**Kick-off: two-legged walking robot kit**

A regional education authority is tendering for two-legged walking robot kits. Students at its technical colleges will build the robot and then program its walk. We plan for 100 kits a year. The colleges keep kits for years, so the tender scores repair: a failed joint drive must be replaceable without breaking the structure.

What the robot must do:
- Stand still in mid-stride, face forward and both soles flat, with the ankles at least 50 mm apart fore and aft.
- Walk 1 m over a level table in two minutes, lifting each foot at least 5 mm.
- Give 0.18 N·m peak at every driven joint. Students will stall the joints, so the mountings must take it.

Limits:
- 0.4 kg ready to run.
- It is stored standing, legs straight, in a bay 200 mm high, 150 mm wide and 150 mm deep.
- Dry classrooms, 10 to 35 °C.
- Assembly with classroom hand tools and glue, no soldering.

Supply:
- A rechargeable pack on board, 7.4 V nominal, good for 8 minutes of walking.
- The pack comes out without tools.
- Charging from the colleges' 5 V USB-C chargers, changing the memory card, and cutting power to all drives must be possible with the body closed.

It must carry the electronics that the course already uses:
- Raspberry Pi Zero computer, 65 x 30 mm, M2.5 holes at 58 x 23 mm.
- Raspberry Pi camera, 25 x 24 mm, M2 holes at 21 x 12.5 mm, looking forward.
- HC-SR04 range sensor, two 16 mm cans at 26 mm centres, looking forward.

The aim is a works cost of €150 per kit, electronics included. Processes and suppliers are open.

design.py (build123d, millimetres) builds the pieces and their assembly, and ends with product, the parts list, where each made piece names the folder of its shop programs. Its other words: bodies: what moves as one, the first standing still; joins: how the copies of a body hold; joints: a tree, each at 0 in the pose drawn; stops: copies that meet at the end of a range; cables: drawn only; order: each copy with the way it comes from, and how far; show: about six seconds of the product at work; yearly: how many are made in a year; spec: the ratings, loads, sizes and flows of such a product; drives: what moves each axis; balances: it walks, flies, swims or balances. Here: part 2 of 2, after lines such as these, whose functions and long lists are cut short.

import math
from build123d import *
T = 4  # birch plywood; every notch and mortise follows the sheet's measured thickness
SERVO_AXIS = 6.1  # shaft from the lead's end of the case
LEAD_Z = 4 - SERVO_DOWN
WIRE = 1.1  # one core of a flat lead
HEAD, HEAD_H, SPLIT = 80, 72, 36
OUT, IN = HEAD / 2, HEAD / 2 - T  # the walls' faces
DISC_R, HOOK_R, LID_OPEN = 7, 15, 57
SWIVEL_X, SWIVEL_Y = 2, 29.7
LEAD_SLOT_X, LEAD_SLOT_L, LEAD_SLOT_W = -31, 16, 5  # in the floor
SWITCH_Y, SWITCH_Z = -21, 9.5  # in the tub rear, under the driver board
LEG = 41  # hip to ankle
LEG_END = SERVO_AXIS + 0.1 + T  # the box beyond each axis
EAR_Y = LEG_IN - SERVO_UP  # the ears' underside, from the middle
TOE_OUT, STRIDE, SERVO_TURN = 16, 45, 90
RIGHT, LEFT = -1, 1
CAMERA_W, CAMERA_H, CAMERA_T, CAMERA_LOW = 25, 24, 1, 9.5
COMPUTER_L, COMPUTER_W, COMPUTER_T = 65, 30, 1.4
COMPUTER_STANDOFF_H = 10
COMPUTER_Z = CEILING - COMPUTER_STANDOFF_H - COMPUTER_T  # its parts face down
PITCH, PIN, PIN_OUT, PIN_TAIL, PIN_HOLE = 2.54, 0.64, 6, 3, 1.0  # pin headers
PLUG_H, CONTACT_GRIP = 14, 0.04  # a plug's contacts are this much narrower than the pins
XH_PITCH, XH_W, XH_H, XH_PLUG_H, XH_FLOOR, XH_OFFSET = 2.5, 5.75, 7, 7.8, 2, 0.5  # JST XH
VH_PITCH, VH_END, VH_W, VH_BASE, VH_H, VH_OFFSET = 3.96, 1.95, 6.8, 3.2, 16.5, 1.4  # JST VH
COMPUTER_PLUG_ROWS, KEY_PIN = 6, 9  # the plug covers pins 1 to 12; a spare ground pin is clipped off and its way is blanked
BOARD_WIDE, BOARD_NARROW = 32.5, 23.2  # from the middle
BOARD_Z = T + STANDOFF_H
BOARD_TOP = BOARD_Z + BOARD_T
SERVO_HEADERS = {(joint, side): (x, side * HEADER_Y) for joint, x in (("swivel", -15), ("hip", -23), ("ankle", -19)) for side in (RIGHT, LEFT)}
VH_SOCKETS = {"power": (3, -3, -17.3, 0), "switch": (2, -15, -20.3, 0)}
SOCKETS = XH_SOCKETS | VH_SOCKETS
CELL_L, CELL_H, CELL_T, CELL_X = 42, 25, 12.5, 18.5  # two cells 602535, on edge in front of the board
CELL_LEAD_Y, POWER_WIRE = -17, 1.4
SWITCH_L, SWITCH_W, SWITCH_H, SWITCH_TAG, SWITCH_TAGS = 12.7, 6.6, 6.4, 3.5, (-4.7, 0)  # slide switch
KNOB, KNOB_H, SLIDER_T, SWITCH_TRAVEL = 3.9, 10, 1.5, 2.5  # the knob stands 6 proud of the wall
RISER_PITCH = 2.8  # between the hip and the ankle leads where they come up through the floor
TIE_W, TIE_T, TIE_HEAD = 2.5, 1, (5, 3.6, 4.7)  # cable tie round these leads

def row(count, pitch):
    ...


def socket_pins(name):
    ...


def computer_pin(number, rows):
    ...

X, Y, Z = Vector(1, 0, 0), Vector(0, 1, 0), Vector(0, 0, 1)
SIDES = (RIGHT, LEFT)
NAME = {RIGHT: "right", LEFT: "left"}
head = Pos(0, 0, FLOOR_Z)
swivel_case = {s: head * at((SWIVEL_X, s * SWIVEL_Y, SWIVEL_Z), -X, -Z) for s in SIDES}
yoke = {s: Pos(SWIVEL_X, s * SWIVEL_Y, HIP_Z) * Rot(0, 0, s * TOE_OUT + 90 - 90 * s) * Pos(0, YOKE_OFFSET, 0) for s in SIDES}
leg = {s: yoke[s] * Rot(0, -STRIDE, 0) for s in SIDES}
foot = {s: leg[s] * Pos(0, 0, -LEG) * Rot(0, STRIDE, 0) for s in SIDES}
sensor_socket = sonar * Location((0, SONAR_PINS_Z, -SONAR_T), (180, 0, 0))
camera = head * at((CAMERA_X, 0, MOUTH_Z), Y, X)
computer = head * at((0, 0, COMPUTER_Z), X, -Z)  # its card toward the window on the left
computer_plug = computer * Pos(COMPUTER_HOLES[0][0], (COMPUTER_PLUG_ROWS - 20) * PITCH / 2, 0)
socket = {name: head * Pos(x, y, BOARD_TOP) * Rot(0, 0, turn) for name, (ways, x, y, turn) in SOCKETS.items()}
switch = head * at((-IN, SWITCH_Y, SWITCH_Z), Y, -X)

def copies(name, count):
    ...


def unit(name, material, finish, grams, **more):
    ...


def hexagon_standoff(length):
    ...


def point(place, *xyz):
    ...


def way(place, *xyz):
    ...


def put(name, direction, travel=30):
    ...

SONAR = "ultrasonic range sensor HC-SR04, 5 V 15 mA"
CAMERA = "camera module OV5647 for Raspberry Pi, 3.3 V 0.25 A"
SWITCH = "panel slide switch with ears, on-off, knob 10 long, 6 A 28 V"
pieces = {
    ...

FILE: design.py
    **{f"{name.title()} socket": unit(f"JST VH board socket, {ways} ways, 10 A", "PA6", "white plastic", 0.3 * ways) for name, (ways, *_) in VH_SOCKETS.items()},
    **{f"{name.title()} plug": unit(f"JST VH plug, {ways} ways, 10 A", "PA6", "white plastic", 0.35 * ways) for name, (ways, *_) in VH_SOCKETS.items()},
    "Charge socket": unit("USB-C board socket, 6 pins, for charging, 5 V 3 A", "stainless steel 304", "nickel", 0.5),
    "Cell": unit("lithium polymer pack 2S of two cells 602535, 7.4 V 0.4 Ah 30 C, with 10 A protection board and balance tap", "cell in aluminium foil", "aluminium", 24),
    "Cell strap": unit("hook-and-loop strap 10 x 100", "fabric", "black", 0.4),
    "Switch body": unit(SWITCH, "steel", "zinc plated", 1.8),
    "Switch knob": unit(SWITCH, "PA6", "black plastic", 0.2),
    "Switch screw": {"bought": "ISO7045 M2x8"},
    "Switch nut": {"bought": "ISO4032 M2"},
    "Cable tie": unit("cable tie 2.5 x 100, nylon, 80 N", "PA6", "natural white nylon", 0.15, flexible=True),
    "Sonar board": unit(SONAR, "FR4", "#1f4f9f plastic", 4.5),
    "Sonar can": unit(SONAR, "aluminium", "aluminium", 1.9),
    "Sonar mesh": unit(SONAR, "steel", "#2a2826 paint", 0.1),
    "Camera board": unit(CAMERA, "FR4", "green", 2.2),
    "Camera lens": unit(CAMERA, "ABS", "black plastic", 0.9),
    "Camera glass": unit(CAMERA, "glass", "clear", 0.05),
    "Camera screw": {"bought": "ISO7045 M2x10"},
    "Camera spacer": unit("round spacer M2 x 3, bore 2.2, outside 4, nylon", "PA6", "natural white nylon", 0.03),
    "Camera nut": {"bought": "ISO4032 M2"},
    "Computer": unit("single-board computer Raspberry Pi Zero WH with memory card, 5 V 1.5 W", "FR4", "green", 12),
    "Computer plug": unit("crimp plug 2x6, 2.54 mm pitch, keyed by one blanked way", "PA6", "black plastic", 1.3),
    "Roof screw": {"bought": "ISO7045 M2.5x8"},
    "Computer standoff": hexagon_standoff(COMPUTER_STANDOFF_H),
    "Computer screw": {"bought": "ISO7045 M2.5x6"},
}

sonar_unit = ["Sonar board-1", *copies("Sonar can", 2), *copies("Sonar mesh", 2)]
camera_unit = ["Camera board-1", "Camera lens-1", "Camera glass-1"]
board_sockets = [*copies("Servo header", 6), *[f"{name.title()} socket-1" for name in SOCKETS], "Charge socket-1"]
board_plugs = [*copies("Servo plug", 6), *[f"{name.title()} plug-1" for name in SOCKETS]]
lid_sides = ["Lid side-1", "Lid card side-1"]
bodies = {
    "tub": ["Floor-1"],
    "lid": ["Roof-1", "Lid front-1", "Lid rear-1", *lid_sides, *sonar_unit, "Sonar socket-2", "Sonar plug-2", *camera_unit, "Computer-1", "Computer plug-1",
            *[c for name in ("Camera screw", "Camera spacer", "Camera nut", "Roof screw", "Computer standoff", "Computer screw") for c in copies(name, 4)]],
    "switch knob": ["Switch knob-1"],
}
joins = [
    *[[wall, "Floor-1", "glue"] for wall in ("Tub front-1", "Tub rear-1", *copies("Tub side", 2))],
    *[[side, wall, "glue"] for side in copies("Tub side", 2) for wall in ("Tub front-1", "Tub rear-1")],
    *[[side, wall, "glue"] for side in lid_sides for wall in ("Lid front-1", "Lid rear-1", "Roof-1")],
    *[[wall, "Roof-1", "glue"] for wall in ("Lid front-1", "Lid rear-1")],
    *[[can, "Lid front-1", "glue"] for can in copies("Sonar can", 2)],  # hot melt, which peels off
    ["Cell strap-1", "Floor-1", "tie"], ["Cell strap-1", "Cell-1", "tie"],  # opened by hand, and the cell lifts out under the open lid
    *[[part, "Driver board-1", "solder"] for part in board_sockets], ["Sonar socket-2", "Sonar board-1", "solder"],
    # Plugs are held by sprung contacts and come off by hand
    *[[plug, part, "press"] for plug, part in zip(board_plugs, board_sockets)],
    ["Sonar plug-2", "Sonar socket-2", "press"], ["Computer plug-1", "Computer-1", "press"],
]
joints = [
    {"name": "lid", "type": "hinge", "on": "tub", "moves": "lid", "at": point(head, -OUT, 0, SPLIT), "axis": [0, -1, 0], "range": [0, LID_OPEN], "holds_by": "hand"},
    {"name": "switch", "type": "slide", "on": "tub", "moves": "switch knob", "at": list(switch.position), "axis": [0, 1, 0],
     "range": [0, SWITCH_TRAVEL], "holds_by": ["Switch body-1", "Switch knob-1"]},
]
stops = [{"joint": "lid", "at": 0, "between": ["Lid side-1", "Tub front-1"]}, {"joint": "lid", "at": LID_OPEN, "between": ["Lid side-1", "Tub side-1"]}]
drives = []
order = [
    {"put": ["Floor-1"]},
    put(["Servo case-1", "Servo output-1"], Z), put(["Servo case-2", "Servo output-2"], Z), put(copies("Ear screw", 4), -Z), put(copies("Ear nut", 4), Z),
    put(copies("Standoff", 4), Z), put(copies("Standoff screw", 4), -Z),
    {"group": "rear", "steps": [
        {"put": ["Tub rear-1"]},
        put(["Switch body-1", "Switch knob-1"], X), put(copies("Switch screw", 2), -X), put(copies("Switch nut", 2), X)]},
    put("@rear", -X), put("Tub front-1", X), put("Tub side-1", -Y), put("Tub side-2", Y),
    {"group": "board", "steps": [{"put": ["Driver board-1"]}, put(board_sockets, Z)]},
    put("@board", Z), put(copies("Board screw", 4), Z),
]

for k, s in enumerate(SIDES, 1):
    side, hip, ankle = NAME[s], k, k + 2  # copy numbers of what stands at the hip and at the ankle
    across, outward, upward = (Vector(way(leg[s], *axis)) for axis in (X, Y, Z))
    swivel_servo, hip_servo, ankle_servo = ([f"Servo case-{n}", f"Servo output-{n}"] for n in (k, k + 2, k + 4))
    top, pocket, sole_copy = f"Yoke top-{k}", f"Yoke pocket plate-{k}", f"Sole-{k}"
    walls, sides, ends = ([f"{name}-{hip}", f"{name}-{ankle}"] for name in ("Leg wall", "Leg side", "Leg end plate"))
    idler_inserts, yoke_screws = [f"Idler insert-{n}" for n in (hip, ankle)], [f"Horn screw-{n}" for n in (2 * k - 1, 2 * k)]
    bodies[f"{side} yoke"] = [top, pocket, f"Drive cheek-{k}", f"Idler cheek-{k}", f"Horn plate-{hip}", swivel_servo[1], hip_servo[1],
                              f"Swivel horn-{k}", *yoke_screws, f"Horn-{hip}", f"Centre screw-{k}", f"Centre screw-{k + 2}"]
    bodies[f"{side} leg"] = [*walls, *sides, *ends, f"Leg middle plate-{k}", hip_servo[0], ankle_servo[0], *idler_inserts, f"Idler screw-{hip}", f"Idler screw-{ankle}"]
    bodies[f"{side} foot"] = [sole_copy, f"Drive upright-{k}", f"Idler upright-{k}", f"Horn plate-{ankle}", f"Horn-{ankle}", ankle_servo[1], f"Centre screw-{k + 4}"]
    joins += [
        *[[part, top, "glue"] for part in (pocket, f"Drive cheek-{k}", f"Idler cheek-{k}", f"Horn plate-{hip}")],
        *[[part, sole_copy, "glue"] for part in (f"Drive upright-{k}", f"Idler upright-{k}", f"Horn plate-{ankle}")],
        [f"Horn plate-{hip}", f"Drive cheek-{k}", "glue"], [f"Horn plate-{ankle}", f"Drive upright-{k}", "glue"],
        *[[part, wall, "glue"] for part in (*sides, f"Leg middle plate-{k}") for wall in walls],
        # Hot melt, laid in from the open ends, beds the servos and holds the end plates; spirit frees it when a servo is changed
        *[[part, wall, "glue"] for part in (hip_servo[0], ankle_servo[0], *ends) for wall in walls],
        *[[insert, part, "press"] for insert, part in zip(idler_inserts, sides)],
    ]
    leftward = list(outward * s)
    # The ranges are the servos' own; the controller keeps a foot from meeting the other leg or the head.
    for joint, on, moves, place, axis, posed, servo in (
        ("swivel", "tub", f"{side} yoke", swivel_case[s], [0, 0, 1], s * TOE_OUT, swivel_servo),
        ("hip", f"{side} yoke", f"{side} leg", leg[s], leftward, -s * STRIDE, hip_servo),
        ("ankle", f"{side} leg", f"{side} foot", foot[s], leftward, s * STRIDE, ankle_servo),
    ):
        joints.append({"name": f"{side} {joint}", "type": "hinge", "on": on, "moves": moves, "at": list(place.position), "axis": axis,
                       "range": [-SERVO_TURN - posed, SERVO_TURN - posed]})
        drives.append({"joint": f"{side} {joint}", "by": servo, "rated": 0.06, "peak": 0.18, "speed": 500, "brake": False})
    order += [
        {"group": f"{side} yoke", "steps": [
            {"put": [top]}, put(f"Drive cheek-{k}", -Z), put(f"Horn plate-{hip}", -Z), put(f"Idler cheek-{k}", -Z), put(pocket, -Z),
            put(f"Swivel horn-{k}", -Z), put(yoke_screws, -Z)]},
        put(f"@{side} yoke", -Z), put(f"Centre screw-{k}", -Z),
        {"group": f"{side} foot", "steps": [{"put": [sole_copy]}, put(f"Drive upright-{k}", Z), put(f"Horn plate-{ankle}", Z), put(f"Idler upright-{k}", Z)]},
        {"group": f"{side} inner side", "steps": [{"put": [sides[0]]}, put(idler_inserts[0], -outward)]},
        {"group": f"{side} outer side", "steps": [{"put": [sides[1]]}, put(idler_inserts[1], outward)]},
        {"group": f"{side} leg", "steps": [
            {"put": [walls[0]]}, put(f"Leg middle plate-{k}", across), put(f"@{side} inner side", across), put(f"@{side} outer side", across), put(walls[1], across),
            # The servos slide in from the ends, the ankle's behind its own plug, which passes straight up the 3.3 wide channel behind the hip servo's place.
            # Each end plate then slips over the leads.
            put(ankle_servo, -upward), put(ends[1], -upward), put(hip_servo, upward), put(ends[0], upward)]},
        # The swivel is turned a quarter so that a driver reaches the hip's idler screw
        put(f"@{side} leg", -Z, 60), put(f"Horn-{hip}", outward), put(f"Centre screw-{k + 2}", outward), put(f"Idler screw-{hip}", -outward, 10),
        put(f"@{side} foot", -Z, 40), put(f"Horn-{ankle}", -outward, 10), put(f"Centre screw-{k + 4}", -outward, 10), put(f"Idler screw-{ankle}", outward),
    ]

order += [
    put("Cell-1", Z, 40), {"put": ["Cell strap-1"], "in_place": "tied"}, put(board_plugs, Z), {"put": ["Cable tie-1"], "in_place": "tied"},
    {"group": "sonar", "steps": [{"put": sonar_unit}, put("Sonar socket-2", -X)]},
    {"group": "face", "steps": [
        {"put": ["Lid front-1"]}, put("@sonar", -X), put(copies("Camera screw", 4), X), put(copies("Camera spacer", 4), -X),
        put(camera_unit, -X), put(copies("Camera nut", 4), -X), put("Sonar plug-2", -X)]},
    {"group": "lid", "steps": [
        {"put": ["Roof-1"]}, put(copies("Roof screw", 4), Z), put(copies("Computer standoff", 4), -Z), put("Computer-1", -Z),
        put(copies("Computer screw", 4), -Z), put("Computer plug-1", -Z), put("@face", X, 40), put("Lid rear-1", -X)]},
    put("@lid", Z, 60), put("Lid side-1", -Y), put("Lid card side-1", Y),
]


# ================================================================ leads
def node(body, place, xyz, heading, across=(0, 0, 0), pitch=WIRE):
    """A point of a flat lead: where it is, where it heads, and the step from one core to the next."""
    ahead, step = Vector(way(place, *heading)).normalized(), Vector(way(place, *across))
    if step.length:
        step = (step - ahead * step.dot(ahead)).normalized() * pitch
    return body, Vector(point(place, *xyz)), ahead, step


def in_tub(*data):
    return node("tub", head, *data)


def in_lid(*data):
    return node("lid", head, *data)


def in_leg(s, y, z, heading):
    """The cores lie side by side fore and aft."""
    return node(f"{NAME[s]} leg", leg[s], (0, y, z), (0, *heading), (s, 0, 0))


def in_yoke(s, *vectors):
    """x is forward, y outward."""
    return node(f"{NAME[s]} yoke", yoke[s], *[(s * x, y, z) for x, y, z in vectors])


def lead(colours, nodes, d=WIRE):
    return [{"d": d, "finish": f"{colour} plastic", "through": [[body, list(spot + step * k), list(ahead)] for body, spot, ahead, step in nodes]}
            for colour, k in zip(colours, row(len(colours), 1))]


BROWN, RED, ORANGE, BLACK, YELLOW, GREEN, BLUE, GREY, WHITE = "#5a2a1c", "#c8321e", "#f09a22", "#1c1c1c", "#e8d030", "#2c8c3c", "#2850b4", "#a0a0a0", "#f0f0f0"
SERVO_LEAD = (BROWN, RED, ORANGE)  # ground, 5 V, pulse
# Each core of the link lead: its pin on the computer, and how far it hangs under the plug there
LINK_CORES = {WHITE: (12, 7), BLACK: (6, 8), BLUE: (5, 12), GREEN: (3, 10), RED: (2, 11), YELLOW: (7, 6), GREY: (11, 7)}
LEAD_Y, BYPASS_Y = EAR_Y + LEAD_Z, 10.65  # in the leg: where a lead leaves its servo, and where it passes behind one
PLUG_TOP = BOARD_TOP + PITCH + PLUG_H
RISER_X = {"hip": LEAD_SLOT_X + RISER_PITCH / 2, "ankle": LEAD_SLOT_X - RISER_PITCH / 2}


def inside_leg(joint, s):
    if joint == "hip":
        return [in_leg(s, LEAD_Y, z, (0, 1)) for z in (SERVO_AXIS - 1.4, LEG_END)]
    zigzag = [(11.6, -6.1, (0, 1)), (8, -2.8, (-1, 0)), (3.2, -2.8, (-1, 0.15))]  # through the middle plate
    return [
        in_leg(s, -LEAD_Y, -LEG - 5.6, (-1, -2)), in_leg(s, 3.6, -LEG - 10.2, (0, -1)), in_leg(s, 7.1, -LEG - 13.7, (1, 0)),
        in_leg(s, BYPASS_Y, -LEG - 10.2, (0, 1)), in_leg(s, BYPASS_Y, 4 - LEG, (0, 1)),
        *[in_leg(s, y, z - LEG / 2, heading) for y, z, heading in zigzag], in_leg(s, 0, -LEG / 2, (-1, 1.8)),
        *[in_leg(s, -y, -z - LEG / 2, heading) for y, z, heading in reversed(zigzag)],
        in_leg(s, -BYPASS_Y, -4, (0, 1)), in_leg(s, -BYPASS_Y, LEG_END, (0, 1)),
    ]


free_loops = {  # from the top of the leg, under the yoke, round behind the hip; over 105 long, for hip and swivel both at their ends
    ("hip", RIGHT): [
        in_yoke(RIGHT, (7.4, -2, 13.2), (-0.6, 0.65, 0.5), (1, 1, -0.2)), in_yoke(RIGHT, (0, 3, 16), (-1, 0.45, 0), (0, 1, 0)),
        in_yoke(RIGHT, (-30, 11, 9.5), (-1, 0.05, -0.25), (0, 0.6, -0.8)),
        in_tub((-54.5, -19, -20.5), (-0.45, 1, 0.4), (0, 0, -1)), in_tub((-46, -1, -18), (1, 0.1, 0.1), (0, 0.5, -1)),
        in_tub((-29.6, -3.5, -9), (0, -0.2, 1), (0, 1, 0))],
    ("ankle", RIGHT): [
        in_yoke(RIGHT, (8.8, -10.2, 13), (-0.35, 0.1, 1), (0.6, 1, 0)), in_yoke(RIGHT, (2, -9, 16.1), (-1, 0.15, 0), (0, 1, 0)),
        in_yoke(RIGHT, (-24, -1, 14), (-1, 0.25, -0.05), (0, 1, -0.6)),
        in_tub((-45, -15, -15), (-0.1, 1, 0.15), (0, 0, -1)), in_tub((-47, 0, -11), (0.6, 0.7, 0.2), (-1, -0.9, -0.5)),
        in_tub((-36, 1, -9), (1, -0.6, 0.5), (-0.2, 1, -0.4))],
    ("hip", LEFT): [
        in_yoke(LEFT, (-20, -1, 12), (-1, 0.3, 0.1), (0, 1, 0.3)),
        in_tub((-58, 17, -11), (-1, -0.5, 0.1), (0, 1, 0)), in_tub((-68, -2, -11.5), (0.4, -1, -0.15), (-1, 0, 0)),
        in_tub((-54, -6, -14.5), (1, 0.4, -0.1), (0, -1, -0.5)), in_tub((-39, 3, -13), (1, 0.4, 0.4), (0, 0, -1))],
    ("ankle", LEFT): [
        in_yoke(LEFT, (-19, -8, 12.5), (-1, 0.3, 0.1), (0, 1, 0.3)),
        in_tub((-56, 24, -15), (-0.7, -0.4, -1), (-0.2, 0.7, -0.1)), in_tub((-48, 10, -22), (1, 0.2, 1), (0.2, 0.3, -0.1))],
}


def up_to_board(joint, s):
    (x, y), riser = SERVO_HEADERS[joint, s], RISER_X[joint]
    return [
        *[in_tub((riser, y, z), (0, 0, 1), (0, 1, 0)) for z in (-1, T + TIE_W / 2, PLUG_TOP)],
        in_tub(((riser + x) / 2, y, PLUG_TOP + (x - riser) / 2), (1, 0, 0), (0, 1, 0), 1.8), in_tub((x, y, PLUG_TOP), (0, 0, -1), (0, 1, 0), PITCH),
    ]


def swivel_lead(s):
    x, y = SERVO_HEADERS["swivel", s]
    way_in = {
        RIGHT: [in_tub((-10.5, -17, 41), (-0.2, 1, 0), (0, 0, 1))],  # over the power plugs
        LEFT: [in_tub((-11, 23, 28), (-0.2, -1, 0), (0, 0, -1)), in_tub((-9.5, 11, 27.5), (0.2, -1, 0), (0, 0, -1)),  # under the computer's plug
               in_tub((-7.5, y, PLUG_TOP), (0, 0, 1), (0, -1, 0)), in_tub((-11.3, y, PLUG_TOP + 4), (-1, 0, 0), (0, -1, 0), 1.8)],
    }
    return [
        *[node("tub", swivel_case[s], (SERVO_AXIS + out, 0, LEAD_Z), (1, 0, 0), (0, -1, 0)) for out in (-1.4, 0.5)],
        in_tub((-8.6, s * SWIVEL_Y, 22.4), (0, 0, 1), (0, -1, 0)), *way_in[s], in_tub((x, y, PLUG_TOP), (0, 0, -1), (0, -s, 0), PITCH),
    ]


def switch_wire(tag, pin, x):
    """From a tag of the switch, up between the board and the side wall, and into its plug."""
    wall = (BOARD_WIDE + IN) / 2
    return [
        node("tub", switch, (tag, 0, 0.6 - SWITCH_H - SWITCH_TAG), (0, 0, -1)), in_tub((x, -30, SWITCH_Z + 1), (0.2, -1, 0.5)), in_tub((x + 1, -wall, BOARD_Z), (0, 0, 1)),
        in_tub((x + 1, -wall + 1, 32), (0.1, 0.2, 1)), in_tub((pin[0] - 1, -26, 40), (0.3, 1, 0)), in_tub((*pin, BOARD_TOP + VH_H), (0, 0, -1)),
    ]


def link_lead():
    """Flat across the hinge; under the computer's plug the cores part, and each goes into the way of its pin."""
    top = PITCH + PLUG_H
    cores = lead(list(LINK_CORES), [
        node("tub", socket["link"], (0, 0, XH_FLOOR + XH_PLUG_H), (0, 0, 1), (1, 0, 0), XH_PITCH), in_tub((2, -2, 41), (-1, -0.2, 0.7), (0, 1, 0)),
        in_tub((-13, -1, 45), (-1, 0.3, 0), (0, 1, 0)), in_tub((-27, 13, 44), (-0.4, 0.7, -1), (0, 1, 0.7))])
    for core, (pin, hang), y in zip(cores, LINK_CORES.values(), row(len(cores), -1.5 * WIRE)):
        for xyz, heading in (((-7.5, y, top + hang), (1, 0, 0)), ((*computer_pin(pin, COMPUTER_PLUG_ROWS), top), (0, 0, -1))):
            core["through"].append(["lid", point(computer_plug, *xyz), way(computer_plug, *heading)])
    return cores


# Supply: pack 7.4 V (6.4 to 8.4), cut off at 10 A -> plus, minus and middle tap, VH plug -> driver board: shunt, 3 A resettable fuse (opens at 6 A)
#   -> VH plug, red pair -> slide switch, 6 A -> two step-down converters on the board. These wires are 22 AWG. The switch is the stop: it cuts both rails.
#   At 92 % the pack gives up to 2.1 A in a walk, for 10 minutes or more, and 4.1 A with all six servos stalled on an empty pack.
# Servo rail, TPS565208, 5 V 5 A: six servos, each with its own bridge driver and potentiometer and no brake; up to 2.3 A in a walk, 6 x 0.7 = 4.2 A if all start or stall.
#   It is off unless the computer holds the run line high. The computer reads the pack's volts and amps at the shunt (INA219),
#   and drops that line when a blocked servo has drawn its 0.7 A for two seconds, or when the pack is empty.
# Logic rail, AP63205, 5 V 2 A: computer 0.3 A, its camera 0.25 A, range sensor 15 mA, PCA9685 and INA219 11 mA; 0.58 A in all.
# 3.3 V rails, from the logic rail: the computer's regulator feeds the camera through the ribbon, and an MCP1700 on the board the PCA9685 and the INA219.
# Charging: USB-C 5 V 0.5 A through the tub rear, lid shut -> BQ25887 on the board -> 8.4 V 0.3 A; it balances the two cells and has a thermistor.
# The converters lose up to 1.3 W in a walk, into the board's 24 cm2 of copper a side; air enters by the floor's slots and leaves by the card window.
# Servos: channels of the PCA9685 -> six headers -> one three-core lead each; its spare length, coiled in the tub, is left out
# Range sensor: four-core lead with a keyed plug at each end, wired way 1 to way 1: red Vcc, yellow Trig, grey Echo, black Gnd,
#   from left to right as one faces the cans of the HC-SR04. Its echo is divided to 3.3 V on the board and goes on through the link.
# Link lead: run, ground, SCL, SDA, 5 V, trigger, echo, to pins 12, 6, 5, 3, 2, 7 and 11 of the computer.
cables = [
    *[core for (joint, s), loop in free_loops.items() for core in lead(SERVO_LEAD, [*inside_leg(joint, s), *loop, *up_to_board(joint, s)])],
    *[core for s in SIDES for core in lead(SERVO_LEAD[::-s], swivel_lead(s))],
    *link_lead(),
    *lead((RED, YELLOW, GREY, BLACK), [
        node("tub", socket["sonar"], (0, 0, XH_FLOOR + XH_PLUG_H), (0, 0, 1), (1, 0, 0), XH_PITCH),
        in_tub((-3, 16, 45), (0, -0.6, 1), (-1, 0, 0)), in_tub((-4, -11, 50.5), (0, -1, 0), (0, 0, -1)),
        in_lid((3, -19, 48), (1, 0, -0.2), (0, 1, -1)), in_lid((10, -9, 45), (0.3, 1, 0), (-1, 0.3, -0.5)),
        node("lid", sensor_socket, (0, 0, XH_FLOOR + XH_PLUG_H), (0, 0, -1), (1, 0, 0), XH_PITCH)]),
    *lead((ORANGE,) * 15, [  # the camera's ribbon
        node("lid", camera, (0, -CAMERA_LOW, -CAMERA_T - 1.2), (0, -1, 0), (1, 0, 0), 1), in_lid((29, 0, 8.2), (-1, 0, 0), (0, 1, 0), 1),
        in_lid((27.2, 0, 10), (0, 0, 1), (0, 1, 0), 1), in_lid((27.2, 0, 26), (0, 0, 1), (0, 1, 0), 0.8),
        in_lid((21, -24, 43), (-0.7, -1, 0.4), (0.5, 0, 1), 0.6), in_lid((0, -35, COMPUTER_Z - 3.1), (0, 0, 1), (1, 0, 0), 0.6),
        node("lid", computer, (0, COMPUTER_L / 2, 0.6), (0, -1, 0), (1, 0, 0), 0.6)], 0.3),
    *lead((RED, BLACK, WHITE), [  # the pack's lead
        in_tub((CELL_X, CELL_LEAD_Y, T + CELL_H), (0, 0, 1), (-1, 0, 0), POWER_WIRE), in_tub((8, CELL_LEAD_Y, 42), (-1, 0, 0), (0, 0, -1), POWER_WIRE),
        node("tub", socket["power"], (0, 0, VH_H), (0, 0, -1), (1, 0, 0), VH_PITCH)], POWER_WIRE),
    *[core for ends in zip(SWITCH_TAGS, socket_pins("switch"), (-22, -19.5)) for core in lead((RED,), switch_wire(*ends), POWER_WIRE)],
]


def stance(side, standing, free):
    """Joint values from each leg's toe-out, forward swing, and toe lift against the head's floor."""
    move = {}
    for s, (toe_out, swing, toe_up) in ((side, standing), (-side, free)):
        move |= {f"{NAME[s]} swivel": s * (toe_out - TOE_OUT), f"{NAME[s]} hip": s * STRIDE - swing, f"{NAME[s]} ankle": swing - toe_up - s * STRIDE}
    return move


# There is no roll axis: the head turns on the standing leg and bows, which brings the mass centre 10 or more inside that sole.
# A hip or ankle bears up to 0.06 N m on one leg, 0.1 for a moment as the feet change, and 0.035 over the walk. The soles pass 3 or more apart
GAIT = [
    (1.0, (48, 11, 14), (25, -18, -9)),  # the weight goes onto the front foot, while the rear toe steadies it
    (0.4, (78, 8, 28), (3, -9, -8)),  # the free foot lifts
    (0.4, (62, 10, 21), (31, 33, 13)),  # and passes, 10 to 15 over the floor
    (0.4, (62, -16, 20), (32, 46, 16)),
    (0.4, (66, -34, 14), (36, 63, 21)),
    (1.0, (TOE_OUT, -STRIDE, 0), (TOE_OUT, STRIDE, 0)),  # it lands, and the head turns back
]
show = [
    *[{"move": stance(side, standing, free), "seconds": seconds} for side in (LEFT, RIGHT) for seconds, standing, free in GAIT],
    {"move": {"lid": LID_OPEN}, "seconds": 0.6},
    {"move": {"lid": 0}, "seconds": 0.5},
]

product = {
    "name": "Plywood biped robot kit with six servos",
    "yearly": 100,
    "pieces": pieces,
    "bodies": bodies,
    "joins": joins,
    "joints": joints,
    "stops": stops,
    "drives": drives,
    "balances": True,
    "cables": cables,
    "order": order,
    "show": show,
    "spec": {
        "grams": 277,  # an estimate: 250 g of robot, and 27 g of pack and switch
        "volts": 7.4,
        "loads": [{"joint": drive["joint"], "newton_metres": drive["peak"]} for drive in drives],
    },
}
